We need a driverless electric pallet stacker for mid-size warehouses, to move goods between the dock and low racking. The customers run the trucks themselves, with their own fitters, and pay for every repair. So whatever wears (wheels and battery above all) has to come out on site with hand tools. Plan on 300 trucks a year. A complete truck, with sensors and battery, should cost us no more than €16,000 to build.

It has to lift 1,400 kg, centred 600 mm from the back face of the load, to 3,000 mm, and a full lift with that load may take 35 s. On the main runs it should do at least 1.2 m/s loaded. It works an 8 hour shift on one charge, at an average draw of 500 W, and the chargers on site are 24 V. The pallets are ISO 6780 ones with an open bottom, 1,200 mm wide and 1,000 mm deep, entered from the long side. The entry is 100 mm high, and the two openings span 710 mm with a 160 mm block between them.

The doors are 2,600 mm high. Keep the truck itself under 1,100 mm wide and 2,100 mm long, because the lanes are tight, and under 950 kg, because it rides in a goods lift with its load. The floors are dry indoor concrete, but old: expect hollows of 7 mm under the truck. People walk in the same aisles, so it must be built to ISO 3691-4.

# The design

**What the brief fixes**

The load pushes 13.7 kN down, 600 mm from the load's back face. A shift takes 500 W × 8 h = 4.0 kWh. The pallet leaves 100 mm of height for everything that goes under it, but no bottom boards are in the way. Heights are from the floor; lengths are from the mast-side face of the bulkhead between body and mast.

**Where the load stands**

| Layout | At the brief's limits | Verdict |
|---|---|---|
| Counterbalanced | With wheels 0.2 m behind the load, 1,400 kg × 0.8 m needs 950 kg centred 1.18 m behind them. With 1.0 m of fork that is at least 2.38 m | too long |
| Legs outside the pallet | Wider than 1,200 mm | too wide |
| Legs under the forks | Legs and forks share the 100 mm entry | chosen |

The forks are inverted channels that drop over the legs. They are 680 mm over the pair, with tops at 90 mm. Stops at the heels take 142 mm of the 1,150 mm fork and leave 1,008 mm for the pallet. The load's centre lies 956 mm ahead of the bulkhead and the load bogies' pivots at 918 mm, so the load stands almost over its wheels.

**A mast that passes the door**

A single-stage mast needs rails above 3,000 mm, and the door is 2,600 mm. Three stages fold lower than needed and add rails, rollers and chains. Two stages close at 2,247 mm, or 2,299 mm over the lidar.

Two cylinders push the inner mast up 1,455 mm. Two leaf chains over its pulleys move the carriage twice as far: 90 + 2 × 1,455 = 3,000 mm. A single central cylinder in the plane of the rails would stand in the way of the beam by which the chains lift the carriage, so the cylinders stand outside the rails.

- **Lift force:** the payload counts double, 27.5 kN; carriage and inner mast add about 4 kN. Two 45 mm pistons give 35.6 kN at 112 bar, which leaves about an eighth for friction. Relief is at 125 bar.
- **Lift speed:** 10.2 l/min over 3,181 mm² is 53 mm/s, so the forks rise at 107 mm/s. This takes a 2.2 kW power pack.
- **Carriage rollers:** payload and carriage turn it with about 12.9 kN m. Over 560 mm and two sides that is 11.5 kN a roller.
- **Outer rails:** 13.7 kN × 0.84 m over the pair's 118 cm³ is 98 MPa from the payload alone.
- **Forks:** 6.9 kN × 0.6 m over about 29 cm³ is 140 MPa where the stops end. I estimate 200 MPa in the heels, to be measured.

**Legs and wheels on an old floor**

Each leg is a solid 90 × 60 mm bar. Its bogie carries about 8.4 kN; × 0.75 m over 54 cm³ is 117 MPa at the mast. Two 80 mm rollers share each leg's load on a rocking bogie, about 430 kg each against a rating of 560.

The load rollers don't steer, so the truck turns about a point on their line. Two fixed, differentially driven wheels at the other end would scrub sideways. One steered drive wheel on the centre line follows any such turn, with a castor on each side for balance.

Rigid castors would bridge a hollow and unload the drive wheel. These slide on columns, 8 mm up and 6 mm down, under two 25 N/mm springs each: 550 N when level, 950 N at full rise.

**Torque at the two driven axes**

| Axis | Needs | Has |
|---|---|---|
| Traction | 950 + 1,400 kg at 2 % rolling drag: 461 N | 150 N m on a 127 mm radius: 1,180 N, up to 1.5 m/s |
| Steering, standing | At most the whole truck, 950 kg, on a 100 mm tyre: 9.3 kN × 0.8 × 25 mm = 186 N m | 85 N m × 5 = 425 N m, 90°/s |

The bought drive unit hangs in a slewing ring under a 12 mm deck. The seats of ring and servo are faced after welding, because welding pulls the deck out of flat.

**Pieces and how they are made**

At 300 trucks a year and €16,000, castings and injection moulds have too few pieces to pay for them. The structure is cut plate and sawn stock, welded.

| Pieces | Material | Process | What it asks of the shape |
|---|---|---|---|
| Legs, mast rails, props | S355 | sawn bar and channel | constant section |
| Forks | S355, 6 mm | laser, folded | open below; two 12 mm ribs inside |
| Deck, carriage plates, bogie sides | S355 | laser | flat outlines |
| Bulkhead, skirt, panels, door | S235, 5 and 6 mm | laser; skirt rolled | large radii |
| Top plate | S235, 35 mm | flame-cut | simple outline |
| Pins, chain pulleys | 42CrMo4 | turned | round |
| Glands, pistons | C45 | turned | critical diameters in one chucking |
| Body cover | ABS, 5 mm sheet | vacuum-formed, routed | 1° draft, 40 mm edge radii |
| Thrust pads | phosphor bronze | turned | discs |

Bought: drive unit, steering servo, slewing ring, power pack, wheels, guide rollers, chains, battery, sensors and controllers.

**Energy and wiring**

To give 4.0 kWh down to 80 % of its capacity, with a tenth in reserve, the battery needs 4.0 / 0.8 / 0.9 = 5.6 kWh, or 232 Ah; 180 Ah would fall short after 8 % loss. Eight lithium iron phosphate cells of 280 Ah hold 6.72 kWh at 24 V. Each is 174 × 72 × 207 mm, so two by two by two they take 144 × 414 × 348 mm of a case of 175 × 582 × 414 mm, and leave room for the battery's management. The case lies across the body beside the power pack, which keeps the body short. Traction current is held down while the pump runs, so apart from short peaks a lift draws at most 258 A of the battery's 270 A.

The carriage's cable runs over a groove in one chain pulley at the chain's own radius, so it travels with the chain; a sprung clamp with 60 mm of stroke keeps it taut as the chains stretch. The traction motor's power leads hang in a slack loop between a fixed arm and a bracket on the brake. One hose joins the two cylinders, and each has a hose-burst valve.

**People in the aisle**

A safety scanner looks out of the nose and a contact edge runs round the body. No safety scanner looks toward the forks, where a pallet would block the view. A safety controller therefore trips above 0.3 m/s with the forks first or raised.

**Building it and repairing it**

Chassis, legs and outer mast are one weldment. Bogies, castors and drive unit go in first, then power pack, props and cylinders. The carriage slides into the inner mast, and that into the outer one. Chains, electrics, head, battery and cover follow.

For repair, the battery slides out through the side door on acetal strips. The drive wheel comes out lying flat through a screwed 264 × 220 mm hatch. For that, or to take a castor off downward, the body is jacked up. With the forks raised, a bogie lifts out of its leg once its pivot pin is drawn. A cylinder comes off sideways with the mast propped up, and its gland then unscrews to reach the seals.

Oil alone mustn't hold the mast over a fitter, so two steel props, 60 × 20 × 420 mm, are screwed to the bulkhead above the lowered carriage. They are taken off with the forks low. With the forks empty at 950 mm, one is stood on each leg inside the outer rail and screwed to its web, and the inner mast is lowered until its lower guide rollers rest on them. The forks then stay at 897 mm, as the chains hold the carriage, and each prop carries about 2 kN.

**Check against the brief**

| Target | Verdict |
|---|---|
| 1,400 kg at 600 mm | not shown yet: the static stresses above are below the 355 MPa of S355, but the fatigue of the welds, above all at the fork heels, has to be worked out; proof load to be tested |
| 3,000 mm lift | met at the fork heels without load, 3,000 mm with nothing to spare; missed under load, as the forks alone bend 2 mm. The stroke must grow by half the sag, which is to be tested at the tips under load. Above 29 mm of sag the height encoder needs a longer wire too, as 2,971 of its 3,000 mm already run out |
| Full lift in 35 s | met, 2,910 mm in 27 s |
| 1.2 m/s loaded | met nose first with the forks low, 1.5 m/s; only 0.3 m/s forks first or with them raised |
| 8 h at 500 W, 24 V | met: at 80 % capacity with a tenth in reserve, 6.72 × 0.8 × 0.9 = 4.84 kWh last 9.7 h. The buyer has to say whether his chargers can be set for lithium iron phosphate cells |
| Pallet | met: 90 mm in 100, 680 mm in 710, 310 mm between the forks for the 160 mm block |
| 2,600 mm door | met, 2,299 mm |
| 1,100 × 2,100 mm | met, 978 × 1,883 mm |
| 950 kg | to be tested: the pieces add up to about 878 kg, and the first truck has to be weighed |
| 7 mm hollows | with a new drive tyre the castors rise 8 mm, less what the tyre gives under load; that and the grip are to be tested. A single 4 mm shim at each castor would let wear take the rise down to 4 mm before it could come out. So there are four of 1 mm, and one comes out whenever the rise is down to 7 mm; with none left, the tyre must be changed at that point. A castor drops only 6 mm, so over a 7 mm hollow it hangs clear: its columns must be 1 mm longer |
| Repairs on site | met for wheels, with a jack, and for cylinder seals; the battery unscrews with hand tools, but at 68 kg it needs a lifting table at the door; missed for the mast's guide rollers and their pads, which need a hoist; the buyer has to say whether his sites have table and hoist |
| ISO 3691-4 | not shown: forks first, only a sensor in each fork tip looks ahead, not over the truck's full width. Either people must be detected there or those zones closed to them; this and the reliability of each safety function have to be worked out, then tested |
| €16,000 | not costed; welded plate, the formed cover and bought drives serve it, but prices for all pieces and the assembly have to be added up before release |

What I accept, except for the tipping and the hoist, which stay open:

- With the full load at full height I estimate that it tips sideways at only 5.4°. This needs a tilt test. A tilt sensor on the electrical plate blocks lifting, and travel with a raised load, but not lowering, well before that angle; its limit and the speed with a raised load have to be worked out from the test.
- The forks don't suit 800 × 1,200 mm pallets or loads on pallets 1,200 mm deep.
- Drive wheel, bogies and cylinders can be changed only with the forks raised and propped. Each truck carries two steel props that hold inner mast and carriage with no oil pressure. To reach the guide rollers and their pads, the inner mast has to be hoisted out.
- As the drive tyre wears, a fitter has to take out a 1 mm shim at each castor for every millimetre of its radius, and change the tyre within a millimetre of the last.
- The welded masts must be straightened to a gauge, and the guide rollers shimmed to 1.2 mm of side play.

**A high load on narrow legs: what is still missing**

The tilt sensor's limit must be set before anyone works near a raised mast. The model that follows doesn't yet have the longer stroke and castor columns, which must be in before the truck is released. The buyer must have answered the questions about hoist, lifting table and chargers by then too.

design.py (build123d, millimetres) builds the pieces and their assembly, and ends with product, the parts list, where each made piece names the folder of its shop programs. Its other words: bodies: what moves as one, the first standing still; joins: how the copies of a body hold; joints: a tree, each at 0 in the pose drawn; holds_by: the pair that keeps a setting, or hand, or load; stops: copies that meet at the end of a range; couples: gears, screws, belts and cables; rolls: how it runs on the floor; springs: their two ends; cables: drawn only; order: each copy with the way it comes from, and how far; show: about six seconds of the product at work; along: threaded on before the wire is fixed; carries: the load of its use; yearly: how many are made in a year; spec: the ratings, loads, sizes and flows of such a product; drives: what moves each axis; tools: tool points with their payload; unit: two parts of one bought reducer or screw; tolerances: datums, sizes and fits that matter, by piece. Part 1 of 5:

FILE: design.py
"""Autonomous pallet stacker: 1,400 kg, two-stage mast, forks over the legs.

The forks point to +x, the battery door is on the -y side, and x = 0 is the mast side of the bulkhead.
Of a pair of copies, the first is on the door side.
The forks, 680 over the pair and 1,008 ahead of their stops, take open-bottom pallets 1,200 wide and 1,000 deep (ISO 6780), not 800 x 1,200 ones.
"""
import functools
import math

from build123d import *


SIDES = (-1, 1)
X, Y, Z = Vector(1, 0, 0), Vector(0, 1, 0), Vector(0, 0, 1)
CUT = Mode.SUBTRACT
PITCH = {3: 0.5, 4: 0.7, 5: 0.8, 6: 1, 8: 1.25, 10: 1.5, 12: 1.75, 16: 2}
CLEAR = {3: 3.4, 4: 4.5, 5: 5.5, 6: 6.6, 8: 9, 10: 11, 12: 13.5, 16: 17.5}
SINK = 2.24  # head of an ISO 10642 screw, in thread diameters
LEAD_IN = 0.5
PRESS = 0.02  # of a turning outer ring in its seat


def sin(angle):
    return math.sin(math.radians(angle))


def cos(angle):
    return math.cos(math.radians(angle))


def tan(angle):
    return math.tan(math.radians(angle))


def polar(radius, angle, x=0, y=0):
    return x + radius * cos(angle), y + radius * sin(angle)


def grid(half_x, half_y, x=0, y=0):
    return [(x + i * half_x, y + j * half_y) for i in SIDES for j in SIDES]


# ---- Body
HALF_W, SHELL_T, SKIRT_Z = 445, 5, 28
NOSE_X, NOSE_R, CORNER_R = -475, 1600, 90
ROLL_FLAT = 8  # straight between the nose's and the corner's radius
ARC_X = NOSE_X + NOSE_R
NOSE_ANGLE = math.degrees(math.asin((HALF_W - CORNER_R) / math.hypot(NOSE_R - CORNER_R, ROLL_FLAT)) - math.atan2(ROLL_FLAT, NOSE_R - CORNER_R))
CORNER_X = ARC_X - (NOSE_R - CORNER_R) * cos(NOSE_ANGLE) + ROLL_FLAT * sin(NOSE_ANGLE)
INNER_W = HALF_W - SHELL_T
PANEL_L, PANEL_TOP = 300, 1100
BULKHEAD_T, BULKHEAD_TOP, BULKHEAD_HALF, BULKHEAD_R = 6, 1291, 449, 36
DECK_Z, DECK_T = 344, 12
DECK_TOP = DECK_Z + DECK_T
SKIM, RING_SEAT_D, GEARMOTOR_SEAT_D = 1, 240, 124  # the two seats in the deck are faced after welding
LIFTING_EYES = [(-215, -400), (-215, 400)]  # M16
HATCH_Y, HATCH_Z, HATCH_W, HATCH_H, HATCH_LAP, HATCH_T = -60, 212, 264, 220, 16, 2  # the drive wheel comes out through it
HATCH_SCREWS = grid((HATCH_W + HATCH_LAP) / 2, HATCH_H / 2 - 30, HATCH_Y, HATCH_Z)
NOSE_WINDOW_ANGLE, NOSE_WINDOW_Z, NOSE_WINDOW_H = 5.5, 228, 100  # behind the cover, for the steering gear's grease and the scanner's screws
GROMMET_HOLE, GROMMET_WALL = 28, 3
DECK_CABLE_HOLES = [(-424, -232), (-215, -300), (-70, 242)]  # scanner and edge, charge socket, height encoder
HARNESS_Y, HARNESS_Z, DATA_Y, DATA_Z, ENCODER_LEAD = 258, 1060, -256, 840, (242, 130)
NOSE_CLIP_ANGLE, NOSE_CLIP_Z = -7, 250
EDGE_Z, EDGE_H, EDGE_T, EDGE_END = 28, 32, 40, 12
CARRIER_Z, CARRIER_H, CARRIER_T = 30, 32, 4
CARRIER_SCREW_Z, CARRIER_NOSE_SCREWS, CARRIER_SIDE_SCREWS = 46, (-11, -3, 3, 11), (-320, -170, -30)
EDGE_LEAD_ANGLE, EDGE_LEAD_HOLE = -7, 8
SCANNER_X, SCANNER_Z, SCANNER_W, SCANNER_BASE_H, SCANNER_H = -478, 99, 60, 40, 88
SCANNER_GAP, SCANNER_PLATE_L, SCANNER_PLATE_X, SCANNER_SCREWS = 6, 50, -443, [(24, -20), (24, 20)]
SOCKET_X, SOCKET_Z, SOCKET_CUTOUT, SOCKET_SCREW = -145, 268, (42, 26), 28

# ---- Battery door
DOOR_W, DOOR_Z, DOOR_H, DOOR_T, DOOR_GAP = 200, 376, 601, SHELL_T, 2
VENT_X, VENT_Z, VENT_PITCH, VENT_W, VENT_LENGTHS = -98, 827, 20, 7, (30, 55, 80, 105, 80, 55, 30)
HINGE_ZS, HINGE_H, HINGE_LEAF, HINGE_T, HINGE_SCREW = (469, 785, 887), 56, 23, 3, (15, 19)
HINGE_X, HINGE_Y = -DOOR_W - DOOR_GAP / 2, -HALF_W - 5
LATCH_X, LATCH_Y, LATCH_Z, LATCH_STROKE = 18, -426, 683, 20
LATCH_SCREW_Y, LATCH_SCREW_ZS = -412, (712, 792)
KEEPER_Z, KEEPER_T, KEEPER_LAP, KEEPER_W, KEEPER_HOLE = 688, 5, 40, 28, 9
DOOR_SWING = 180

# ---- Cover
COVER_T, COVER_SHEET, COVER_GAP, COVER_SHIFT = 3.1, 5, 1, 5  # the sheet thins as it is formed
COVER_DRAFT = 1
COVER_Z, COVER_TOP, RIDGE_X, RIDGE_R, SLOPE, COVER_EDGE_R = 212, 1297, -140, 60, 40, 40
NOTCH_X, NOTCH_Z, NOTCH_R, NOTCH_FOOT_R = -280, 1083, 45, 20
RECESS_AT, RECESS_W, RECESS_L, RECESS_DEPTH, RECESS_WALL, RECESS_R, RECESS_BLEND = -195, 620, 300, 22, 30, 65, 15
CREASE_Z, CREASE_ANGLE, CREASE_R, CREASE_DEPTH = 338, 16, 20, 1.2
DISPLAY_AT, DISPLAY_W, DISPLAY_L, DISPLAY_RIM = -135, 230, 90, 12
STOP_BUTTON_AT, KEY_SWITCH_AT, BUTTON_HOLE = (0, -235), (165, -135), 22.3  # IEC 60947-5-1 mounting hole
COVER_SCREW_X, COVER_SCREW_YS = -34, (-300, 0, 300)
LEDGE_T, LEDGE_LEG, LEDGE_L = 6, 48, 720
LUG_T, LUG_W, LUG_L, COVER_PIN, COVER_PINS = 10, 42, 400, 8, [(-446, -150), (-446, 150)]
TOP_PLANE = Plane((0, 0, COVER_TOP), (cos(COVER_DRAFT), 0, sin(COVER_DRAFT)), (-sin(COVER_DRAFT), 0, cos(COVER_DRAFT)))
SLOPE_PLANE = Plane((RIDGE_X, 0, COVER_TOP + RIDGE_X * tan(COVER_DRAFT)), -Y, (-sin(SLOPE), 0, cos(SLOPE)))
CONSOLE = SLOPE_PLANE.offset(-RECESS_DEPTH)
DISPLAY_SCREWS = grid(DISPLAY_W / 2 - 5, DISPLAY_L / 2 - 5, 0, DISPLAY_AT)

# ---- Drive and steering
STEER_X, STEER_RANGE = -280, 90
WHEEL_D, WHEEL_W, WHEEL_BOLTS = 254, 100, [polar(40, 90 + 72 * k) for k in range(5)]
AXLE_Z = WHEEL_D / 2
LAYSHAFT_Y, BEVEL_RATIO, HELICAL_RATIO = 78, 7.2, 3.35
MOTOR_Z, MOTOR_TOP, BRAKE_H, BRAKE_BOLTS = 366, 590, 45, [polar(46, 120 * k) for k in range(3)]
PHASE_X, PHASE_PITCH = -64, 30
PHASE_POSTS = [(PHASE_X, k * PHASE_PITCH) for k in (1, 0, -1)]
BRACKET_T, BRACKET_H, BRACKET_CLIP = 3, 36, 26  # on the brake; it clamps the motor's leads above their posts
MODULE, RING_TEETH, PINION_TEETH, BACKLASH = 3, 100, 20, 0.2
STEER_Y = MODULE * (RING_TEETH + PINION_TEETH) / 2
RING_Z, RING_H, RING_PILOT, RING_RACE = 308, 30, 176, 17
RING_SEAT, GEARMOTOR_SEAT = DECK_Z + SKIM, DECK_TOP - SKIM
RING_BOLTS = [polar(102, 22.5 + 45 * k) for k in range(8)]
CASE_BOLTS = [polar(131, a) for a in range(-210, 31, 48)]
PINION_BORE, KEY_W, KEYWAY_R = 22, 6, 13.8  # DIN 6885 key 6 x 6
GEARMOTOR_PILOT, GEARMOTOR_BOLTS = 70, [polar(52, 90 * k) for k in range(4)]
STEER_STOP_D, STEER_STOP_L, STEER_STOP_R, STEER_STOP_ANGLE = 30, 50, 172, 14  # met 3.5 degrees past the range
CASTOR_X, CASTOR_Y, CASTOR_D, CASTOR_H, CASTOR_TRAIL, CASTOR_BOLTS = -300, 320, 125, 160, 35, grid(36, 42)
CASTOR_PLATE, CASTOR_SHIM, CASTOR_SHIMS = (100, 110, 10), 1, 4
PEDESTAL_W, PEDESTAL_H, PEDESTAL_L, PEDESTAL_T, PEDESTAL_R = 120, 100, 116, 8, 12
# Each castor slides on two columns, and two springs press it down with 550 N: 250 N when it has dropped, 950 N when it has risen.
# So the drive wheel keeps 3 kN or more over a floor that is 8 mm hollow between the castors.
CASTOR_DROP, CASTOR_RISE, SLIDE_Z, SLIDE_T = 6, 8, CASTOR_H + CASTOR_SHIMS * CASTOR_SHIM, 12
COLUMNS, COLUMN_D, COLUMN_PLAY, COLUMN_SHOULDER = [(0, -32), (0, 32)], 20, 0.1, 28
SPRING_D, SPRING_WIRE, SPRING_COILS, SPRING_FREE = 41, 5, 5.5, 79
SPRING_Z = SLIDE_Z + SLIDE_T
SPRING_L, COLUMN_L = DECK_Z - PEDESTAL_H - SPRING_Z, DECK_TOP + CASTOR_DROP - SPRING_Z
BUSH_D, BUSH_L = 23, 10  # ISO 3547 wrapped bush 20 x 23 x 10

# ---- Battery, power pack and electrics
RUNNER_XS, RUNNER_W, RUNNER_H, RUNNER_Y, RUNNER_L = (-155, -45), 30, 15, -436, 636
STRIP_T, STRIP_SCREWS, STRIP_SUNK = 5, (60, 330, 600), 1
BATTERY_X, BATTERY_W, BATTERY_Y, BATTERY_L, BATTERY_H, BATTERY_BOLT_Y = -102, 175, -402, 582, 414, -418
BATTERY_Z = DECK_TOP + RUNNER_H + STRIP_T
BATTERY_TOP = BATTERY_Z + BATTERY_H
BATTERY_STOP, BATTERY_STOP_T, BATTERY_STOP_L, BATTERY_STOP_Y = 30, 4, 150, 216
HOLD_DOWN_W, HOLD_DOWN_H, HOLD_DOWN_T = 30, 15, 4  # DIN 1026 channel U 30 x 15
BATTERY_LUG, PLUNGER_X, PLUNGER_Y = 12, -BULKHEAD_T - HOLD_DOWN_W / 2, -340  # the lug meets the plunger when the battery is 500 out
HOLD_DOWN_TOP = BATTERY_TOP + BATTERY_LUG + 2 + HOLD_DOWN_T
CHARGE_INLET, BATTERY_BUS, PLUG_SIZE = (-60, 102), (-60, 180), (56, 80, 60)
PACK_Y, PACK_Z, PACK_BOLTS, PACK_PORT, PACK_PORT_HOLE = 345, 710, [(-41, 15), (41, 15)], (-15, 40), 30
PUMP_AXIS, PACK_TIES = [(-80, 0)], grid(48, 48, -80)
PLATE_Y, PLATE_Z, PLATE_W, PLATE_H, PLATE_T = -92, 1050, 660, 370, 8
PLATE_BOLTS = grid(PLATE_W / 2 - 14, PLATE_H / 2 - 14)
PLATE_X = -BULKHEAD_T - PLATE_T
UNIT_FOOT, UNIT_EAR = 5, 9
# place on the electrical plate (across, up), width, height, depth, columns and rows of terminals
UNITS = {"Main fuse": (280, -100, 40, 130, 35, 1, 2), "Line contactor": (188, -100, 80, 120, 70, 1, 3), "Branch fuses": (100, -100, 70, 128, 40, 1, 4),
         "Traction controller": (-47, -100, 6 * PHASE_PITCH, 120, 65, 6, 1), "Steering drive": (-212, -100, 130, 90, 40, 5, 1), "Horn": (-305, -100, 40, 40, 30, 1, 1),
         "Control fuse": (292, 50, 24, 60, 30, 1, 2), "Precharge resistor": (292, 142, 24, 40, 20, 1, 2), "Key relay": (256, 54, 30, 66, 40, 1, 4), "Converter": (195, 90, 80, 110, 35, 1, 5),
         "Navigation computer": (53, 90, 190, 120, 55, 8, 1), "Safety controller": (-117, 90, 130, 110, 65, 7, 2), "Radio": (-217, 40, 60, 40, 28, 1, 1), "Harness socket": (-290, 40, 70, 44, 25, 2, 2),
         "Tilt sensor": (-305, -31, 40, 20, 25, 1, 1)}
CABLE_ARM_Z, CABLE_ARM_T, CABLE_ARM_STEM, CABLE_ARM_X, CABLE_ARM_W = 840, 4, 60, -162, 24
PHASE_CLIP_YS, BUNDLE_CLIP_YS = [k * PHASE_PITCH for k in (1, 0, -1, -2)], (-110, 90)  # the drive unit's leads; those of scanner and edge, and of the servo
BOARD_AT, BOARD_W, BOARD_H, BOARD_T, BOARD_R, BOARD_STAND = (-245, 128), 120, 80, 1.6, 3, 10
BOARD_HOLES = grid(BOARD_W / 2 - 5, BOARD_H / 2 - 5)
BOARD_PLUGS = {"supply": (-42, 22), "bus": (-42, -24), "head": (-8, 28), "pack": (18, 28), "horn": (38, 28), "inputs": (24, -28)}

# ---- Legs and load rollers
LEG_Y, LEG_Z, LEG_W, LEG_H, LEG_L = 245, 21, 90, 60, 792
LEG_TOP = LEG_Z + LEG_H
BOGIE_X, BOGIE_HALF, ROLLER_D, ROLLER_W, AXLE_D = 918, 62, 80, 70, 20
ROLLER_XS, ROLLER_Z = [BOGIE_X + s * BOGIE_HALF for s in SIDES], ROLLER_D / 2
# The two rollers of a leg rock on a bogie, so that each carries 430 kg at the rated load
ROCKER_T, ROCKER_H, ROCKER_TAIL, ROCKER_TAIL_Z, BOGIE_FLOAT, SLEEVE_D, ROLLER_SHIM = 8, 44, 120, 10, 0.7, 30, 1
BOGIE_W = LEG_W - 2 * BOGIE_FLOAT
CHEEK_X, CHEEK_END, CHEEK_Z, CHEEK_TOP, CHEEK_T, TOE, TOE_TOP = 690, 1046, 20, 65, 12, 20, 42
BOGIE_RANGE = math.degrees(math.atan2(ROCKER_TAIL_Z, ROCKER_TAIL) - math.asin((TOE_TOP - ROLLER_Z) / math.hypot(ROCKER_TAIL, ROCKER_TAIL_Z)))
PIVOT_GROOVE_D, PIVOT_GROOVE_W = 17, 5.5  # for its set screws
PIN_PLAY, PIN_FLOAT, PIN_HEAD, PIN_HEAD_H, PIN_THREAD = 0.03, 0.3, 8, 5, 22
SHIM_T = 2  # DIN 988 support washers
FOOT_TIE_W, FOOT_TIE_H, ENCODER_BOLTS, WIRE_X, WIRE_Y = 60, 25, [(24, -50), (24, 50)], 36, 136

# ---- Mast
MAST_TOP, TOP_T, STROKE = 2247, 35, 1455
RAIL_X, RAIL_D, RAIL_W, RAIL_T = 60, 110, 45, 12
INNER_RAIL_T = 14
OUTER_Y, INNER_Y, OUTER_TOP = 290, 240, 2195
INNER_TOP = MAST_TOP - TOP_T
TRACK_X = RAIL_X + RAIL_D / 2
GUIDE_W, GUIDE_BORE, GUIDE_REACH = 25, 35, 38
GUIDE_D, CARRIAGE_GUIDE_D = (RAIL_D - 2 * wall - 0.6 for wall in (RAIL_T, INNER_RAIL_T))
GUIDE_PLAY = 1.2  # side to side; each welded mast is straightened until a gauge shows its width even within 0.8
STUB_PILOT, STUB_PILOT_L, STUB_COLLAR, STUB_COLLAR_H, STUB_THREAD = 24, 8, 48, 4, 14
GUIDE_SHIM = 2  # chosen at assembly, from 0.3 to 4, to set the side play
GUIDE_START = STUB_COLLAR_H + GUIDE_SHIM
PAD_D, PAD_T, PAD_SUNK = 46, GUIDE_REACH - GUIDE_START - GUIDE_W - GUIDE_PLAY / 2, 0.5
MAST_ROLLER_ZS, CARRIAGE_ROLLER_ZS = (140, 690), (135, 695)  # 8.4 and 11.5 kN a roller at the rated load
GUSSET_T, GUSSET_Z, GUSSET_L, GUSSET_DROP = 12, 40, 165, 42
FOOT_COVER_Z, FOOT_COVER_H, FOOT_COVER_SCREWS = 75, 74, [(35, 62), (140, 62)]
STAY_Z, STAY_H, STAY_RUN_OUT, STAY_NOSE = 1090, 140, 90, 6
TIE_X, TIE_END, TIE_Z, TIE_H, TIE_T, TIE_R = -112, 90, 1955, 120, 15, 35
SHELF_W, SHELF_T = 62, 25
TOP_CORNERS = [(-36, 233), (-10, 360), (122, 360), (RAIL_X + RAIL_D + 4, 268)]
TOP_WINDOW_X, TOP_WINDOW = 116, (68, 280)  # ahead of the upper cross bar
CROSS_T, UPPER_CROSS_Z = 12, 2022
LOWER_CROSS_Z, LOWER_CROSS_H, LOWER_CROSS_BOLTS = 83, 100, grid(INNER_Y - 28, 12, 0, -26)  # its screws lie below the rollers' track
CLIP_ZS, DATA_CLIP_ZS, CLIP_Y = (1340, 1720), (980, 1340, 1720), 274
CLIP_WALL, SMALL_CLIP, LARGE_CLIP = 2, (10, -16), (13, -18)  # bore, and where it lies beside the screw
DATA_HOLE_X = -78  # in the anchor shelf
PROP_W, PROP_T, PROP_L, PROP_HOLES, PROP_Y, PROP_Z = 60, 20, 420, (20, 400), 60, 760  # carried on the bulkhead, behind the carriage's way
PROP_SCREWS = [(s * PROP_Y, PROP_Z + z) for s in SIDES for z in PROP_HOLES]

# ---- Chains, BL544: 7.4 kN in each at the rated load
PULLEY_X, PULLEY_Z, CHAIN_Y, CHAIN_R, CHAIN_D = -8, 2145, 175, 56, 16  # the top plate keeps a slack chain on its pulley
CHAIN_PITCH, CHAIN_W, LINK_PAIR = 15.875, 20, 4.9
PULLEY_D, PULLEY_W, PULLEY_FLANGE, TREAD_W, PULLEY_PIN_D, PULLEY_BEARING = 120, 46, 4, 26, 25, (62, 17)
LEAD_GROOVE_W, LEAD_D = 8, 7  # for the carriage's cable, which runs on the chain's radius
LEAD_GROOVE_D = 2 * CHAIN_R - LEAD_D
PULLEY_Y = CHAIN_Y + TREAD_W / 2 + PULLEY_FLANGE
LEAD_Y = PULLEY_Y - 2 * PULLEY_FLANGE - TREAD_W - LEAD_GROOVE_W / 2
HANGER_T, HANGER_R, HANGER_GAP = 12, 36, 2.5
HANGER_SPAN = PULLEY_W + 2 * (HANGER_GAP + HANGER_T)
ANCHOR_D, ANCHOR_HEAD, ANCHOR_SHANK, ANCHOR_RISE, M16_RELIEF = 28, 36, 80, 18, (13, 5)
ANCHOR_SLOT, ANCHOR_SLOT_Y, ANCHOR_SLOT_DEPTH, ANCHOR_PIN, ANCHOR_PIN_Z, CLIP_AT = 5.4, 5, 17, 6, 28, 28.5

# ---- Cylinders
RAM_X, RAM_Y, RAM_Z, BARREL_D, BARREL_T, ROD_D = 115, 330, 357, 55, 5, 35
BARREL_BORE = BARREL_D - 2 * BARREL_T
BASE_H, PORT_Z = 58, 38
BASE_SPIGOT, BASE_SPIGOT_L, BASE_PILOT_L, OIL_WAY = 30, 26.5, 6, 10  # the spigot is longer than the thickest seat plate, so that the foot floats
PORT_D, PORT_PITCH, PORT_CORE, PORT_DEPTH = 16.66, 1.337, 15.25, 15  # G3/8
PORT_FACE, PORT_FACE_H, PORT_SEAL = 24, 28, (17.28, 23.8, 2)  # the flat and the bonded seal of an ISO 1179 port
GLAND_TOP, GLAND_HEAD, NECK_D, NECK_H = 2205, 24, 62, 80
NECK_SOCKET, NECK_PLAY, NECK_LEAD_IN, BARREL_LEAD_IN = 30, 0.15, 3, 1  # the two cones take the seal into the bore
GLAND_THREAD, GLAND_PITCH, GLAND_THREAD_L, GLAND_L, THREAD_RELIEF = 48, 1.5, 20, 45, 4
GLAND_PLAY, RING_PLAY, SPANNER_HOLE, SPANNER_Z, VENT_PORT_Z = 0.1, 0.5, 6, 10, 8
GLAND_GROOVES = {"guide ring": (38, -38, 10), "wiper": (41, 16, 5)}  # diameter, start, width
PISTON_GROOVES = {"seal": (37, 4, 6.5), "guide ring": (42, 14, 10)}
NECK_Z = GLAND_TOP - GLAND_HEAD - NECK_H
BARREL_L = NECK_Z + NECK_SOCKET - RAM_Z - BASE_H
ROD_Z = GLAND_TOP - GLAND_HEAD - GLAND_L - STROKE
PISTON_D, PISTON_LAND, PISTON_WAIST, PISTON_STUD, ROD_THREAD = BARREL_BORE - RING_PLAY, 42, 42, 22, 26
OIL_ROOM = 6  # under the lowered piston, so small that each lowering sweeps the air out
PISTON_Z = RAM_Z + BASE_H + BASE_PILOT_L + OIL_ROOM
PISTON_H = ROD_Z - PISTON_Z
SEAT_X, SEAT_L, SEAT_W, SEAT_T, SEAT_RIB_X, SEAT_RIB_H = 78, 82, 76, 25, 134, 50
SADDLE_Z, SADDLE_T, SADDLE_X, SADDLE_L, SADDLE_LAP, SADDLE_W = 1820, 25, 45, 50, 14, 86
UBOLT_D, UBOLT_END = 8, 15
UBOLT_R = (BARREL_D + UBOLT_D) / 2
HOSE_X, HOSE_D, HOSE_CLIP_YS = 16, 13, (-190, 0, 190)

# ---- Carriage and forks
BACK_X, BACK_T, CARRIAGE_HALF, CARRIAGE_TOP = 204, 10, 340, 495
RIM_W, RIM_T, RIM_R, RIM_Z = 50, 10, 30, 22
BACK_WINDOW, BACK_WINDOW_Z, LEG_NOTCH_Y, LEG_NOTCH_W = (280, 230), 300, 251, 122
SIDE_PLATE_X, SIDE_PLATE_T, SIDE_PLATE_Y = 78, 15, INNER_Y - INNER_RAIL_T - GUIDE_REACH
SIDE_PLATE_LEAD, BACK_LEAD, LEAD_HOLE = (180, 330), (308, 255), 22  # its grommet passes a plug
LIMIT_SENSORS, LIMIT_SCREW = [(150, 160), (150, 490)], 12  # one looks back at the lower cross bar, one up at the top plate
BEAM_X, BEAM_END, BEAM_Z, BEAM_EAR = 28, 130, 250, (56, 205)
BOX_W, BOX_L, BOX_H, BOX_Y, BOX_SCREW, BOX_GLAND = 40, 104, 25, 108, 30, 15  # junction boxes
TENSIONER_X, TENSIONER_H = 86, 190  # it keeps the carriage's cable taut as the chains stretch and wear
FORK_L, FORK_W, FORK_H, FORK_TOP, FORK_T, FORK_R, FORK_SPAN = 1150, 185, 60, 90, 6, 9, 680
FORK_Y = (FORK_SPAN - FORK_W) / 2
HEEL_X = BACK_X + BACK_T
FORK_Z = FORK_TOP - FORK_H
TIP_L, TIP_W, TIP_RISE, TIP_SENSOR, TIP_SENSOR_Z, FORK_WINDOW = 144, 70, 14, 18, 34, (84, 84)
TIP_ANGLE = math.degrees(math.atan2((FORK_W - TIP_W) / 2, TIP_L))
FORK_FLAT = FORK_W / 2 - FORK_T - FORK_R
RIB_T, RIB_L, RIB_FULL, RIB_END_H = 12, 940, 560, 20
CONDUIT_D, CONDUIT_T, CONDUIT_START = 16, 2, 30  # an M8 plug passes it
CONDUIT_Y, CONDUIT_Z = FORK_Y + FORK_FLAT - RIB_T - CONDUIT_D / 2, FORK_TOP - FORK_T - CONDUIT_D / 2
STOP_Y, STOP_T, STOP_L = 295, 15, 142
STOP_CORNERS = [(STOP_L, 0), (STOP_L, 58), (91, 140, 8), (0, 140)]
INNER_STOP_Y = SIDE_PLATE_Y - SIDE_PLATE_T  # a second one on each fork leads its moment into the side plate
SWITCH_X, SWITCH_Z, SWITCH_SIZE, SWITCH_SCREWS = 42, 4, (57, 103, 26), [(30, 78), (10, 27)]
PAYLOAD, LOAD_CENTRE = 1400, 600  # from the face of the pallet stops; a load may overhang its pallet

# ---- Head
HEAD_HALF, HEAD_L, HEAD_H, HEAD_R, HOOD_T = 165, 150, 292, 30, 2
HOOD_FOOT, HOOD_SHOULDER, HOOD_BROW = 22, 146, 188
HOOD_WINDOW = [(-100, 188, 6), (-28, 188, 10), (-28, 105, 6), (-46, 105, 6)]
STATUS_Z, STATUS_SLOT = 240, (26, 70)
HEAD_BACK_T, HEAD_BOLTS, HEAD_LEAD_Z = 6, grid(120, 25, 0, 75), 145
LID_T, LID_FLANGE, LID_FLANGE_X, LID_SCREW = 4, 42, (-112, -12), (-43, 265)
LAMP_Y, LAMP_Z, LAMP_X, LAMP_TILT, LAMP_D, LAMP_EAR = 78, 170, -52, 45, 66, 47
LIDAR_X, LIDAR_BOLTS, LIDAR_LEAD = -78, grid(18, 24), (-22, 0)
CAMERA_X, CAMERA_Z, CAMERA_TILT, CAMERA_BOLT = -128, 186, 25, 48  # its whole field, 87 x 58 degrees, passes under the hood's brow


# ---------------------------------------------------------------- Features
def outline(*corners):
    """A face through corners (x, y), or (x, y, radius) where one is rounded."""
    with BuildSketch() as face:
        Polygon(*[corner[:2] for corner in corners], align=None)
        for x, y, *radius in corners:
            if radius:
                fillet(face.vertices().sort_by_distance((x, y, 0))[0], radius[0])
    return face.sketch


def both_ways(*corners):
    """A face that is symmetric about its x axis, from the corners of one half."""
    return outline(*corners, *[(x, -y, *radius) for x, y, *radius in reversed(corners)])


def u_section(half, height, wall, radius):
    """A folded U: its web lies on the x axis, its legs point to +y."""
    inner = half - wall
    return outline((-half, height), (-half, 0, radius + wall), (half, 0, radius + wall), (half, height), (inner, height), (inner, wall, radius), (-inner, wall, radius), (-inner, height))


def body_plan(grow, end_x):
    """The body's plan from its nose to end_x, grown outward from the skirt's face."""
    nose_end = polar(NOSE_R + grow, 180 - NOSE_ANGLE, ARC_X)
    corner_start = polar(CORNER_R + grow, 180 - NOSE_ANGLE, CORNER_X, HALF_W - CORNER_R)
    with BuildSketch() as plan:
        with BuildLine():
            ThreePointArc((nose_end[0], -nose_end[1]), (NOSE_X - grow, 0), nose_end)
            for s in SIDES:
                Line((nose_end[0], s * nose_end[1]), (corner_start[0], s * corner_start[1]))
                RadiusArc((corner_start[0], s * corner_start[1]), (CORNER_X, s * (HALF_W + grow)), s * (CORNER_R + grow))
                Line((CORNER_X, s * (HALF_W + grow)), (end_x, s * (HALF_W + grow)))
            Line((end_x, HALF_W + grow), (end_x, -HALF_W - grow))
        make_face()
    return plan.sketch


def gear_outline(teeth):
    """Involute teeth of 20 degrees, the first on the x axis."""
    pitch_r = MODULE * teeth / 2
    base_r, root_r, tip_r = pitch_r * cos(20), pitch_r - 1.25 * MODULE, pitch_r + MODULE
    foot_r = max(base_r, root_r)

    def half_angle(r):
        roll = math.acos(base_r / r)
        return math.degrees((math.pi * MODULE / 2 - BACKLASH) / (2 * pitch_r) + tan(20) - math.radians(20) - math.tan(roll) + roll)

    step = 360 / teeth
    with BuildLine() as tooth:
        for s in SIDES:
            ThreePointArc(*[polar(r, s * half_angle(r)) for r in (foot_r, pitch_r, tip_r)])
            if foot_r > root_r:
                Line(*[polar(r, s * half_angle(foot_r)) for r in (root_r, foot_r)])
        ThreePointArc(*[polar(tip_r, s * half_angle(tip_r)) for s in (-1, 0, 1)])
        ThreePointArc(*[polar(root_r, a) for a in (half_angle(foot_r), step / 2, step - half_angle(foot_r))])
    return Face(Wire([edge.rotate(Axis.Z, k * step) for k in range(teeth) for edge in tooth.edges()]))


def at(x=0, y=0, z=0, axis=Z, across=None):
    """A place whose own z points along axis, and whose own x along across."""
    axis = Vector(axis)
    return Location(Plane((x, y, z), across or (X if abs(axis.X) < 1e-9 else Y), axis))


def rod(d, z0, z1, spots=((0, 0),), plane=Plane.XY, mode=Mode.ADD):
    """Cylinders from z0 to z1 at spots on a plane; with CUT, holes."""
    with Locations(*[Location(plane) * Pos(x, y, (z0 + z1) / 2) for x, y in spots]):
        Cylinder(d / 2, abs(z1 - z0), mode=mode)


def block(x0, x1, y0, y1, z0, z1, mode=Mode.ADD):
    with Locations(((x0 + x1) / 2, (y0 + y1) / 2, (z0 + z1) / 2)):
        Box(abs(x1 - x0), abs(y1 - y0), abs(z1 - z0), mode=mode)


def holes(d, places, depth):
    """Holes that go in from places, against their z."""
    with Locations(*[place * Pos(0, 0, (1 - depth) / 2) for place in places]):
        Cylinder(d / 2, depth + 1, mode=CUT)


def blind_thread(size, places, depth):
    """A tapped hole, drilled three pitches deeper than its thread."""
    holes(size, places, depth)
    holes(size - PITCH[size], places, depth + 3 * PITCH[size])


def countersunk(size, places, depth, sunk=0):
    """Clearance holes with the seat of an ISO 10642 head."""
    head, shank = SINK * size / 2 + sunk, CLEAR[size] / 2
    cutter = Solid.revolve(Plane.XZ * outline((0, 1), (head + 1, 1), (shank, shank - head), (shank, -depth), (0, -depth)).face(), 360, Axis.Z)
    with Locations(*[place * Rot(0, 0, 90) for place in places]):
        add(cutter, mode=CUT)


def rims(part, *circles):
    """The round edges about z with these (diameter, height)."""
    return [edge for edge in part.edges().filter_by(GeomType.CIRCLE) for d, z in circles if abs(2 * edge.radius - d) < 1e-4 and (edge.arc_center - Vector(0, 0, z)).length < 1e-4]


def on_nose(angle, grow, z):
    """A place on the skirt's curved nose that looks outward."""
    return at(*polar(NOSE_R + grow, 180 - angle, ARC_X), z, (-cos(angle), sin(angle), 0), Z)


def carrier_screws(grow, side_xs):
    return [on_nose(a, grow, CARRIER_SCREW_Z) for a in CARRIER_NOSE_SCREWS] + [at(x, s * (HALF_W + grow), CARRIER_SCREW_Z, s * Y) for s in SIDES for x in side_xs]


def hinge_screws(leaf):
    """Where the screws of the fixed (-1) or the moving (1) leaves stand, as (x, z)."""
    return [(HINGE_X + leaf * HINGE_SCREW[0], z + s * HINGE_SCREW[1]) for z in HINGE_ZS for s in SIDES]


def unit_screws(name):
    across, up, width, height, *_ = UNITS[name]
    ear = height / 2 + UNIT_EAR
    return grid(width / 2 - 12, ear, across, up) if width > 120 else [(across, up + s * ear) for s in SIDES]


def unit_terminals(name):
    _, _, width, height, _, columns, rows = UNITS[name]
    return [(width * ((i + 0.5) / columns - 0.5), height * ((j + 0.5) / rows - 0.5)) for j in range(rows) for i in range(columns)]


def clip_rise(clip):
    """Of the cable above the face that its P-clip is screwed to."""
    return clip[0] / 2 + CLIP_WALL


# ---------------------------------------------------------------- Chassis
def make_bulkhead():
    """Drawn as (y, z). The door shuts against its edge."""
    notch, notch_z = INNER_W - KEEPER_W - 4, (KEEPER_Z - 4, KEEPER_Z + KEEPER_T + 4)
    with BuildPart() as part:
        with BuildSketch():
            add(outline((-INNER_W, SKIRT_Z), (INNER_W, SKIRT_Z), (INNER_W, PANEL_TOP), (BULKHEAD_HALF, PANEL_TOP), (BULKHEAD_HALF, BULKHEAD_TOP, BULKHEAD_R),
                        (-BULKHEAD_HALF, BULKHEAD_TOP, BULKHEAD_R), (-BULKHEAD_HALF, PANEL_TOP), (-INNER_W, PANEL_TOP), (-INNER_W, notch_z[1]),
                        (-notch, notch_z[1], 3), (-notch, notch_z[0], 3), (-INNER_W, notch_z[0])))
            with Locations((HATCH_Y, HATCH_Z)):
                RectangleRounded(HATCH_W, HATCH_H, 25, mode=CUT)
        extrude(amount=BULKHEAD_T)
        with Locations((HARNESS_Y, HARNESS_Z), (DATA_Y, DATA_Z), ENCODER_LEAD):
            Hole(GROMMET_HOLE / 2)
        with Locations(*HATCH_SCREWS, *PROP_SCREWS, *[(y, RAM_Z + PORT_Z + LARGE_CLIP[1]) for y in HOSE_CLIP_YS]):
            Hole(5 / 2)
        with Locations((PACK_Y, PACK_Z)):
            with Locations(*PACK_BOLTS):
                Hole(CLEAR[10] / 2)
            with Locations(PACK_PORT):
                Hole(PACK_PORT_HOLE / 2)
        with Locations((PLATE_Y, PLATE_Z)), Locations(*PLATE_BOLTS):
            Hole(6 / 2)
        with Locations(*[(LATCH_SCREW_Y, z) for z in LATCH_SCREW_ZS]):
            Hole(4 / 2)
    return part.part


def make_hatch():
    """Drawn as (y, z); it is reached from between the legs, with the mast raised and propped"""
    with BuildPart() as part:
        with BuildSketch(), Locations((HATCH_Y, HATCH_Z)):
            RectangleRounded(HATCH_W + 2 * HATCH_LAP, HATCH_H + 2 * HATCH_LAP, 10)
        extrude(amount=HATCH_T)
        with Locations(*HATCH_SCREWS):
            Hole(CLEAR[5] / 2)
    return part.part


def make_deck_plate():
    """The deck as it is welded in"""
    with BuildPart() as part:
        extrude(body_plan(-SHELL_T, -BULKHEAD_T), DECK_T)
        with Locations((STEER_X, 0)):
            Hole(RING_PILOT / 2)
            with Locations(*RING_BOLTS):
                Hole(CLEAR[12] / 2)
        with Locations((STEER_X, STEER_Y)):
            Hole(GEARMOTOR_PILOT / 2)
            with Locations(*GEARMOTOR_BOLTS):
                Hole(6 / 2)
        with Locations(*DECK_CABLE_HOLES):
            Hole(GROMMET_HOLE / 2)
        with Locations(*COVER_PINS):
            Hole(COVER_PIN / 2)
        with Locations(*LIFTING_EYES):
            Hole(16 / 2)
        with Locations(*[(CASTOR_X, s * CASTOR_Y) for s in SIDES]), Locations(*COLUMNS):
            Hole((BUSH_D + 1) / 2)
    return part.part


def make_deck():
    """Carries the drive unit, the castors and the battery"""
    with BuildPart() as part:
        add(make_deck_plate())
        rod(RING_SEAT_D, 0, SKIM, [(STEER_X, 0)], mode=CUT)
        rod(GEARMOTOR_SEAT_D, DECK_T - SKIM, DECK_T, [(STEER_X, STEER_Y)], mode=CUT)
    return part.part


def make_skirt():
    window_w, window_z = SCANNER_W + 2 * SCANNER_GAP, (SCANNER_Z - SHELL_T, SCANNER_Z + SCANNER_H + SCANNER_GAP + SHELL_T)
    with BuildPart() as part:
        with BuildSketch(Plane.XY.offset(SKIRT_Z)):
            add(body_plan(0, -PANEL_L))
            add(body_plan(-SHELL_T, 0), mode=CUT)
        extrude(amount=DECK_TOP - SKIRT_Z)
        block(NOSE_X - SHELL_T, NOSE_X + 2 * SHELL_T, -window_w / 2, window_w / 2, *window_z, mode=CUT)
        with BuildSketch(Plane.XY.offset(NOSE_WINDOW_Z)):
            Polygon((ARC_X, 0), *[polar(NOSE_R + 20, 180 + s * NOSE_WINDOW_ANGLE, ARC_X) for s in SIDES], align=None)
        extrude(amount=NOSE_WINDOW_H, mode=CUT)
        holes(5, [on_nose(NOSE_CLIP_ANGLE, 0, NOSE_CLIP_Z)], SHELL_T + 1)
        holes(4, carrier_screws(0, CARRIER_SIDE_SCREWS[:1]), SHELL_T + 1)
        holes(EDGE_LEAD_HOLE, [on_nose(EDGE_LEAD_ANGLE, 0, CARRIER_SCREW_Z)], SHELL_T + 1)
    return part.part


def make_side_panel():
    """Drawn as (x, z)."""
    with BuildPart() as part:
        extrude(outline((-PANEL_L, SKIRT_Z), (0, SKIRT_Z), (0, PANEL_TOP), (-PANEL_L, PANEL_TOP, 20)), SHELL_T)
        with Locations(*[(x, CARRIER_SCREW_Z) for x in CARRIER_SIDE_SCREWS[1:]]):
            Hole(4 / 2)
    return part.part


def make_door_panel():
    with BuildPart() as part:
        add(make_side_panel())
        with BuildSketch():
            with Locations((0, DOOR_Z + DOOR_H / 2)):
                RectangleRounded(2 * (DOOR_W + DOOR_GAP), DOOR_H + 2 * DOOR_GAP, 3)
            with Locations((SOCKET_X, SOCKET_Z)):
                RectangleRounded(*SOCKET_CUTOUT, 3)
        extrude(amount=SHELL_T, mode=CUT)
        with Locations(*hinge_screws(-1), *[(SOCKET_X + s * SOCKET_SCREW, SOCKET_Z) for s in SIDES]):
            Hole(4 / 2)
    return part.part


def make_door():
    with BuildPart() as part:
        with BuildSketch():
            with Locations((-DOOR_W / 2, DOOR_Z + DOOR_H / 2)):
                RectangleRounded(DOOR_W, DOOR_H, 2)
            for row, length in enumerate(VENT_LENGTHS):
                with Locations((VENT_X, VENT_Z + (row - len(VENT_LENGTHS) // 2) * VENT_PITCH)):
                    SlotOverall(length, VENT_W, mode=CUT)
        extrude(amount=DOOR_T)
        with Locations(*hinge_screws(1)):
            Hole(4 / 2)
    return part.part


def make_keeper():
    """The door's tab that takes the latch's bolt, about the bolt."""
    with BuildPart() as part:
        with BuildSketch():
            add(both_ways((-LATCH_X - KEEPER_LAP, KEEPER_W / 2), (KEEPER_W / 2, KEEPER_W / 2, 8)))
            Circle(KEEPER_HOLE / 2, mode=CUT)
        extrude(amount=KEEPER_T)
    return part.part


def make_edge_carrier():
    with BuildPart() as part:
        with BuildSketch(Plane.XY.offset(CARRIER_Z)):
            add(body_plan(CARRIER_T, 0))
            add(body_plan(0, CARRIER_T), mode=CUT)
        extrude(amount=CARRIER_H)
        countersunk(4, carrier_screws(CARRIER_T, CARRIER_SIDE_SCREWS), CARRIER_T + 1)
        holes(EDGE_LEAD_HOLE, [on_nose(EDGE_LEAD_ANGLE, CARRIER_T, CARRIER_SCREW_Z)], CARRIER_T + 1)
    return part.part


def make_scanner_plate():
    """Sill and visor of the scanner's window, about the scanner's axis."""
    inner, half = SCANNER_PLATE_X - SCANNER_X, SCANNER_W / 2 + SCANNER_GAP - 0.2
    with BuildPart() as part:
        extrude(both_ways((inner - SCANNER_PLATE_L, half, 12), (inner, half, 3)), SHELL_T)
        with Locations(*SCANNER_SCREWS):
            Hole(CLEAR[5] / 2)
    return part.part


def make_pedestal():
    """Hollow section under the deck; its two walls hold the bushes of a castor's columns"""
    with BuildPart() as part:
        with BuildSketch():
            RectangleRounded(PEDESTAL_W, PEDESTAL_H, PEDESTAL_R)
            RectangleRounded(PEDESTAL_W - 2 * PEDESTAL_T, PEDESTAL_H - 2 * PEDESTAL_T, PEDESTAL_R - PEDESTAL_T, mode=CUT)
        extrude(amount=PEDESTAL_L / 2, both=True)
        holes(BUSH_D, [at(x, -PEDESTAL_H / 2, z, -Y) for x, z in COLUMNS], PEDESTAL_H + 1)
    return part.part


def make_castor_slide():
    """The castor is bolted under it; columns and springs stand on it"""
    with BuildPart() as part:
        with BuildSketch():
            RectangleRounded(*CASTOR_PLATE)
        extrude(amount=SLIDE_T)
        with Locations(*CASTOR_BOLTS):
            Hole(8 / 2)
        countersunk(10, [at(x, y, 0, -Z) for x, y in COLUMNS], SLIDE_T, 0.5)
    return part.part


def make_castor_column():
    """Its shoulder ends the castor's rise, the washer on its top the drop"""
    shank, shoulder = COLUMN_D - COLUMN_PLAY, SPRING_L - CASTOR_RISE
    with BuildPart() as part:
        with BuildSketch(Plane.XZ):
            Polygon((0, 0), (COLUMN_SHOULDER / 2, 0), (COLUMN_SHOULDER / 2, shoulder), (shank / 2, shoulder), (shank / 2, COLUMN_L), (0, COLUMN_L), align=None)
        revolve(axis=Axis.Z)
        chamfer(rims(part, (shank, COLUMN_L), (COLUMN_SHOULDER, 0)), 1)
        blind_thread(10, [Pos(0, 0, COLUMN_L), at(axis=-Z)], PIN_THREAD)
    return part.part


def make_castor_spring():
    """25 N/mm"""
    return make_ring(SPRING_D - 2 * SPRING_WIRE, SPRING_D, SPRING_L)


def make_castor_shim():
    """Taken out when the drive tyre has worn by its thickness"""
    with BuildPart() as part:
        with BuildSketch():
            RectangleRounded(*CASTOR_PLATE)
        extrude(amount=CASTOR_SHIM)
        with Locations(*CASTOR_BOLTS):
            Hole(CLEAR[8] / 2)
    return part.part


def make_steering_stop():
    with BuildPart() as part:
        with BuildSketch():
            Circle(STEER_STOP_D / 2)
        extrude(amount=STEER_STOP_L)
    return part.part


def flat_bar(width, height, length):
    """Sawn bar: width along x, height along y, from z = 0 to its length."""
    with BuildPart() as part:
        with BuildSketch():
            Rectangle(width, height)
        extrude(amount=length)
    return part.part


def make_runner():
    with BuildPart() as part:
        add(flat_bar(RUNNER_W, RUNNER_H, RUNNER_L))
        holes(8, [at(0, RUNNER_H / 2, BATTERY_BOLT_Y - RUNNER_Y, Y)], RUNNER_H)
        holes(4, [at(0, RUNNER_H / 2, z, Y) for z in STRIP_SCREWS], RUNNER_H)
    return part.part


def make_slide_strip():
    """The battery slides on it with 133 N; from the door's end"""
    with BuildPart() as part:
        with BuildSketch():
            Rectangle(RUNNER_W, RUNNER_L, align=(Align.CENTER, Align.MIN))
        extrude(amount=STRIP_T)
        with Locations((0, BATTERY_BOLT_Y - RUNNER_Y)):
            Hole(CLEAR[8] / 2)
        countersunk(4, [Pos(0, y, STRIP_T) for y in STRIP_SCREWS], STRIP_T, STRIP_SUNK)
    return part.part


def angle_bar(leg, wall, length):
    with BuildPart() as part:
        extrude(outline((0, 0), (leg, 0), (leg, wall), (wall, wall), (wall, leg), (0, leg)), length)
    return part.part


def make_battery_stop():
    return angle_bar(BATTERY_STOP, BATTERY_STOP_T, BATTERY_STOP_L)


def make_hold_down():
    """The battery's lug runs in it, so that the battery cannot pitch or slew off it as it is drawn out; from its far end"""
    half, inner = HOLD_DOWN_W / 2, HOLD_DOWN_W / 2 - HOLD_DOWN_T
    with BuildPart() as part:
        extrude(outline((-half, 0), (half, 0), (half, HOLD_DOWN_H), (inner, HOLD_DOWN_H), (inner, HOLD_DOWN_T), (-inner, HOLD_DOWN_T), (-inner, HOLD_DOWN_H), (-half, HOLD_DOWN_H)), RUNNER_L)
        holes(10, [at(0, 0, RUNNER_Y + RUNNER_L - PLUNGER_Y, -Y)], HOLD_DOWN_T + 1)
    return part.part


def make_cable_arm():
    """Holds the leads that hang down to the drive unit, the servo and the deck"""
    near, far, stem = CABLE_ARM_X + CABLE_ARM_W / 2, CABLE_ARM_X - CABLE_ARM_W / 2, CABLE_ARM_STEM / 2
    low, high = BUNDLE_CLIP_YS[0] - 30, BUNDLE_CLIP_YS[1] + 12
    with BuildPart() as part:
        extrude(outline((-BULKHEAD_T, -stem), (-BULKHEAD_T, stem), (near, stem, 10), (near, high, 5), (far, high, 5), (far, low, 5), (near, low, 5), (near, -stem, 10)), CABLE_ARM_T)
        with Locations(*[(CABLE_ARM_X, y + SMALL_CLIP[1]) for y in PHASE_CLIP_YS], *[(CABLE_ARM_X, y + LARGE_CLIP[1]) for y in BUNDLE_CLIP_YS]):
            Hole(5 / 2)
    return part.part


def make_cable_bracket():
    """Under two of the brake's screws, about the steering axis"""
    back, half = PHASE_X + clip_rise(SMALL_CLIP), PHASE_PITCH - SMALL_CLIP[1] + 8
    toe = BRAKE_BOLTS[1][0] + 10
    with BuildPart() as part:
        with BuildSketch(Plane.XZ):
            add(outline((back, BRACKET_H), (back, 0, 2 * BRACKET_T), (toe, 0), (toe, BRACKET_T), (back + BRACKET_T, BRACKET_T, BRACKET_T), (back + BRACKET_T, BRACKET_H)))
        extrude(amount=half, both=True)
        with Locations(*BRAKE_BOLTS[1:]):
            Hole(CLEAR[5] / 2)
        holes(5, [at(back, y + SMALL_CLIP[1], BRACKET_CLIP, -X) for _, y in PHASE_POSTS], BRACKET_T + 1)
    return part.part


def make_ledge():
    """Takes the cover's screws; its origin is on the bulkhead, under the cover"""
    rise, inner = tan(COVER_DRAFT), LEDGE_T / cos(COVER_DRAFT)
    tip = polar(LEDGE_LEG, 180 + COVER_DRAFT)
    with BuildPart() as part:
        with BuildSketch(Plane.XZ):
            add(outline((0, -LEDGE_LEG), (0, 0, 2 * LEDGE_T), tip, polar(LEDGE_T, COVER_DRAFT - 90, *tip), (-LEDGE_T, -inner - LEDGE_T * rise, LEDGE_T), (-LEDGE_T, -LEDGE_LEG)))
        extrude(amount=LEDGE_L / 2, both=True)
        holes(6, [LEDGE_PLACE.inverse() * place for place in cover_screws(-COVER_T)], LEDGE_T + 1)
    return part.part


def make_electrical_plate():
    """Heat spreader and carrier of the electrics"""
    with BuildPart() as part:
        with BuildSketch():
            RectangleRounded(PLATE_W, PLATE_H, 8)
        extrude(amount=PLATE_T)
        with Locations(*PLATE_BOLTS):
            Hole(CLEAR[6] / 2)
        with Locations(*[spot for name in UNITS for spot in unit_screws(name)]):
            Hole(5 / 2)
        with Locations(BOARD_AT), Locations(*BOARD_HOLES):
            Hole(3 / 2)
    return part.part


def make_io_board():
    """CAN node that switches lamps, horn, valve and pump, and reads the forks' sensors"""
    with BuildPart() as part:
        with BuildSketch():
            RectangleRounded(BOARD_W, BOARD_H, BOARD_R)
        extrude(amount=BOARD_T)
        with Locations(*BOARD_HOLES):
            Hole(3.2 / 2)
    return part.part


# ---------------------------------------------------------------- Cover
def cover_screws(height):
    return [Location(TOP_PLANE) * Pos(COVER_SCREW_X, y, height) for y in COVER_SCREW_YS]


LEDGE_PLACE = Pos(-BULKHEAD_T, 0, COVER_TOP - BULKHEAD_T * tan(COVER_DRAFT) - COVER_T / cos(COVER_DRAFT))
COVER_ARC_X, COVER_INNER_R = ARC_X - COVER_SHIFT, NOSE_R + COVER_GAP

@functools.cache
def cover_form(inset, past=0):
    """The cover's solid shape, inset from its outside, and run on past its two open edges."""
    grow = COVER_GAP + COVER_T - inset
    angle = math.degrees(math.asin((HALF_W - CORNER_R) / (NOSE_R - CORNER_R)))
    corner = polar(NOSE_R - CORNER_R, 180 - angle, COVER_ARC_X)
    start, end = polar(CORNER_R + grow, 180 - angle, *corner), polar(CORNER_R + grow, 90 + COVER_DRAFT, *corner)
    rear_y = end[1] + (past - end[0]) * tan(COVER_DRAFT)
    ridge = polar(inset / cos((SLOPE - COVER_DRAFT) / 2), (SLOPE + COVER_DRAFT) / 2 - 90, RIDGE_X, SLOPE_PLANE.origin.Z)
    knee, rear = polar(500, 180 + SLOPE, *ridge), polar(200, COVER_DRAFT, *ridge)
    with BuildPart() as form:
        with BuildSketch(Plane.XY.offset(COVER_Z - past)):
            with BuildLine():
                ThreePointArc((start[0], -start[1]), (COVER_ARC_X - NOSE_R - grow, 0), start)
                for s in SIDES:
                    RadiusArc((start[0], s * start[1]), (end[0], s * end[1]), s * (CORNER_R + grow))
                    Line((end[0], s * end[1]), (past, s * rear_y))
                Line((past, rear_y), (past, -rear_y))
            make_face()
        extrude(amount=COVER_TOP)
        with BuildSketch(Plane.XZ):
            add(outline((rear[0], 0), rear, (*ridge, RIDGE_R - inset), knee, (knee[0], 0)))
        extrude(amount=2 * HALF_W, both=True, mode=Mode.INTERSECT)
        fillet([e for e in form.edges() if e.bounding_box().min.Z > knee[1] and e.center().X < past - 1 and (abs(e.center().Y) > 1 or e.center().X < NOSE_X)], COVER_EDGE_R - inset)
        for depth in (-1, RECESS_DEPTH):
            taper = depth / tan(RECESS_WALL) - inset * tan(RECESS_WALL / 2)
            with BuildSketch(SLOPE_PLANE.offset(-depth - inset)), Locations((0, RECESS_AT)):
                RectangleRounded(RECESS_W - 2 * taper, RECESS_L - 2 * taper, RECESS_R - taper)
        loft(ruled=True, mode=CUT)
        for depth, radius in ((RECESS_DEPTH, RECESS_BLEND + inset), (0, RECESS_BLEND - inset)):
            fillet([e for e in form.edges() if all(abs(p.Z + depth + inset) < 1e-3 and abs(p.X) < RECESS_W / 2 + 2 and abs(p.Y - RECESS_AT) < RECESS_L / 2 + 2
                                                   for p in (SLOPE_PLANE.to_local_coords(e @ u) for u in (0, 0.5)))], radius)
        crease_r = COVER_INNER_R + COVER_T + CREASE_R - CREASE_DEPTH  # it runs out in the corners
        with BuildSketch(Plane((*polar(crease_r, 180 - CREASE_ANGLE, COVER_ARC_X), CREASE_Z), -Z, (sin(CREASE_ANGLE), cos(CREASE_ANGLE), 0))):
            Circle(CREASE_R + inset)
        revolve(axis=Axis((COVER_ARC_X, 0, 0), Z), revolution_arc=2 * CREASE_ANGLE, mode=CUT)
    return form.part


def make_cover():
    with BuildPart() as part:
        add(cover_form(0))
        add(cover_form(COVER_T, 30), mode=CUT)
        with BuildSketch(Plane.XZ):
            add(outline((NOTCH_X - NOTCH_R, 0), (NOTCH_R, 0), (NOTCH_R, NOTCH_Z), (NOTCH_X, NOTCH_Z, NOTCH_R), (NOTCH_X, COVER_Z, NOTCH_FOOT_R), (NOTCH_X - NOTCH_R, COVER_Z)))
        extrude(amount=2 * HALF_W, both=True, mode=CUT)
        with BuildSketch(CONSOLE):
            with Locations((0, DISPLAY_AT)):
                RectangleRounded(DISPLAY_W - 2 * DISPLAY_RIM, DISPLAY_L - 2 * DISPLAY_RIM, 6)
            with Locations(STOP_BUTTON_AT, KEY_SWITCH_AT):
                Circle(BUTTON_HOLE / 2)
            with Locations(*DISPLAY_SCREWS):
                Circle(CLEAR[4] / 2)
        extrude(amount=2 * COVER_T, both=True, mode=CUT)
        holes(CLEAR[8], cover_screws(0), 2 * COVER_T)
    return part.part


def make_cover_lug():
    """Cemented into the cover's nose; it drops over the two pins in the deck"""
    with BuildPart() as part:
        with BuildSketch():
            with Locations((COVER_ARC_X, 0)):
                Circle(COVER_INNER_R)
                Circle(COVER_INNER_R - LUG_W, mode=CUT)
            with Locations((NOSE_X, 0)):
                Rectangle(LUG_L, LUG_L, mode=Mode.INTERSECT)
            with Locations(*COVER_PINS):
                SlotOverall(COVER_PIN + 6, COVER_PIN + 2, rotation=90, mode=CUT)
        extrude(amount=LUG_T)
    return part.part


# ---------------------------------------------------------------- Legs
def make_leg():
    return flat_bar(LEG_W, LEG_H, LEG_L)


def make_leg_toe():
    """Two tie the cheeks of a leg together; the bogie's tails stop on them"""
    return flat_bar(TOE, TOE, LEG_W)


def make_foot_tie():
    length = 2 * LEG_Y - LEG_W
    with BuildPart() as part:
        add(flat_bar(FOOT_TIE_W, FOOT_TIE_H, length))
        blind_thread(5, [at(FOOT_TIE_W / 2 - x, FOOT_TIE_H / 2, length / 2 + WIRE_Y + y, Y) for x, y in ENCODER_BOLTS], 10)
    return part.part


def make_roller_cheek():
    """Drawn as (x, z)"""
    with BuildPart() as part:
        extrude(outline((CHEEK_X, LEG_Z + 8), (CHEEK_X + 45, CHEEK_Z), (CHEEK_END, CHEEK_Z, 3), (CHEEK_END, CHEEK_TOP, 12), (CHEEK_X, CHEEK_TOP)), CHEEK_T)
        with Locations((BOGIE_X, ROLLER_Z)):
            Hole(AXLE_D / 2)
        holes(5, [at(BOGIE_X, CHEEK_TOP, CHEEK_T / 2, Y)], CHEEK_TOP - ROLLER_Z)
    return part.part


def make_rocker():
    """Side of a bogie; drawn as (x, z) about its pivot"""
    half = ROCKER_H / 2
    end = [(BOGIE_HALF + 16, -half, 10), (BOGIE_HALF + 34, ROCKER_TAIL_Z, 6), (ROCKER_TAIL, ROCKER_TAIL_Z), (ROCKER_TAIL, half, 4)]
    with BuildPart() as part:
        extrude(outline(*end, *[(-x, *rest) for x, *rest in reversed(end)]), ROCKER_T)
        Hole(SLEEVE_D / 2 + 0.1)
        with Locations(*[(s * BOGIE_HALF, 0) for s in SIDES]):
            Hole(AXLE_D / 2)
    return part.part


def make_bogie_sleeve():
    """Welded through both rockers; a bush is pressed into each end"""
    with BuildPart() as part:
        add(make_ring(BUSH_D, SLEEVE_D, BOGIE_W))
        chamfer(rims(part, *[(BUSH_D, z) for z in (0, BOGIE_W)]), LEAD_IN)
    return part.part


def plain_pin(length):
    with BuildPart() as part:
        rod(AXLE_D - PIN_PLAY, 0, length)
        chamfer(part.edges().filter_by(GeomType.CIRCLE), 1)
    return part.part


def make_axle_pin():
    """The leg's cheeks keep it in the bogie"""
    return plain_pin(BOGIE_W)


def make_pivot_pin():
    """A set screw in each cheek bears in one of its grooves"""
    length = LEG_W + 2 * CHEEK_T
    with BuildPart() as part:
        add(plain_pin(length))
        with BuildSketch(Plane.XZ), Locations(*[(PIVOT_GROOVE_D / 2, z) for z in (CHEEK_T / 2, length - CHEEK_T / 2)]):
            Rectangle(AXLE_D, PIVOT_GROOVE_W, align=(Align.MIN, Align.CENTER))
        revolve(axis=Axis.Z, mode=CUT)
    return part.part


def headed_pin(d, grip):
    """The head lies under z = 0; a screw and a washer in the far end keep it in."""
    length = grip + PIN_FLOAT
    with BuildPart() as part:
        with BuildSketch(Plane.XZ):
            Polygon((0, -PIN_HEAD_H), ((d + PIN_HEAD) / 2, -PIN_HEAD_H), ((d + PIN_HEAD) / 2, 0), ((d - PIN_PLAY) / 2, 0), ((d - PIN_PLAY) / 2, length), (0, length), align=None)
        revolve(axis=Axis.Z)
        chamfer(rims(part, (d - PIN_PLAY, length), (d + PIN_HEAD, -PIN_HEAD_H)), 1)
        blind_thread(10, [Pos(0, 0, length)], PIN_THREAD)
    return part.part


# ---------------------------------------------------------------- Outer mast
def channel(length, wall):
    """Mast channel: its back lies on the x axis, its flanges point to +y."""
    half, inner = RAIL_D / 2, RAIL_D / 2 - wall
    with BuildPart() as part:
        extrude(outline((-half, 0), (half, 0), (half, RAIL_W), (inner, RAIL_W), (inner, wall), (-inner, wall), (-inner, RAIL_W), (-half, RAIL_W)), length)
    return part.part


def clipped_rail(side, heights):
    """An outer rail whose rear flange is tapped for P-clips, beside the rollers' track, and its web for a prop, below the pads' track."""
    with BuildPart() as part:
        add(channel(OUTER_TOP - LEG_TOP, RAIL_T))
        holes(5, [at(side * RAIL_D / 2, OUTER_Y - CLIP_Y, z - LEG_TOP, side * X) for z in heights], RAIL_T + 1)
        holes(5, [at(0, 0, PROP_HOLES[0], -Y)], RAIL_T + 1)
    return part.part
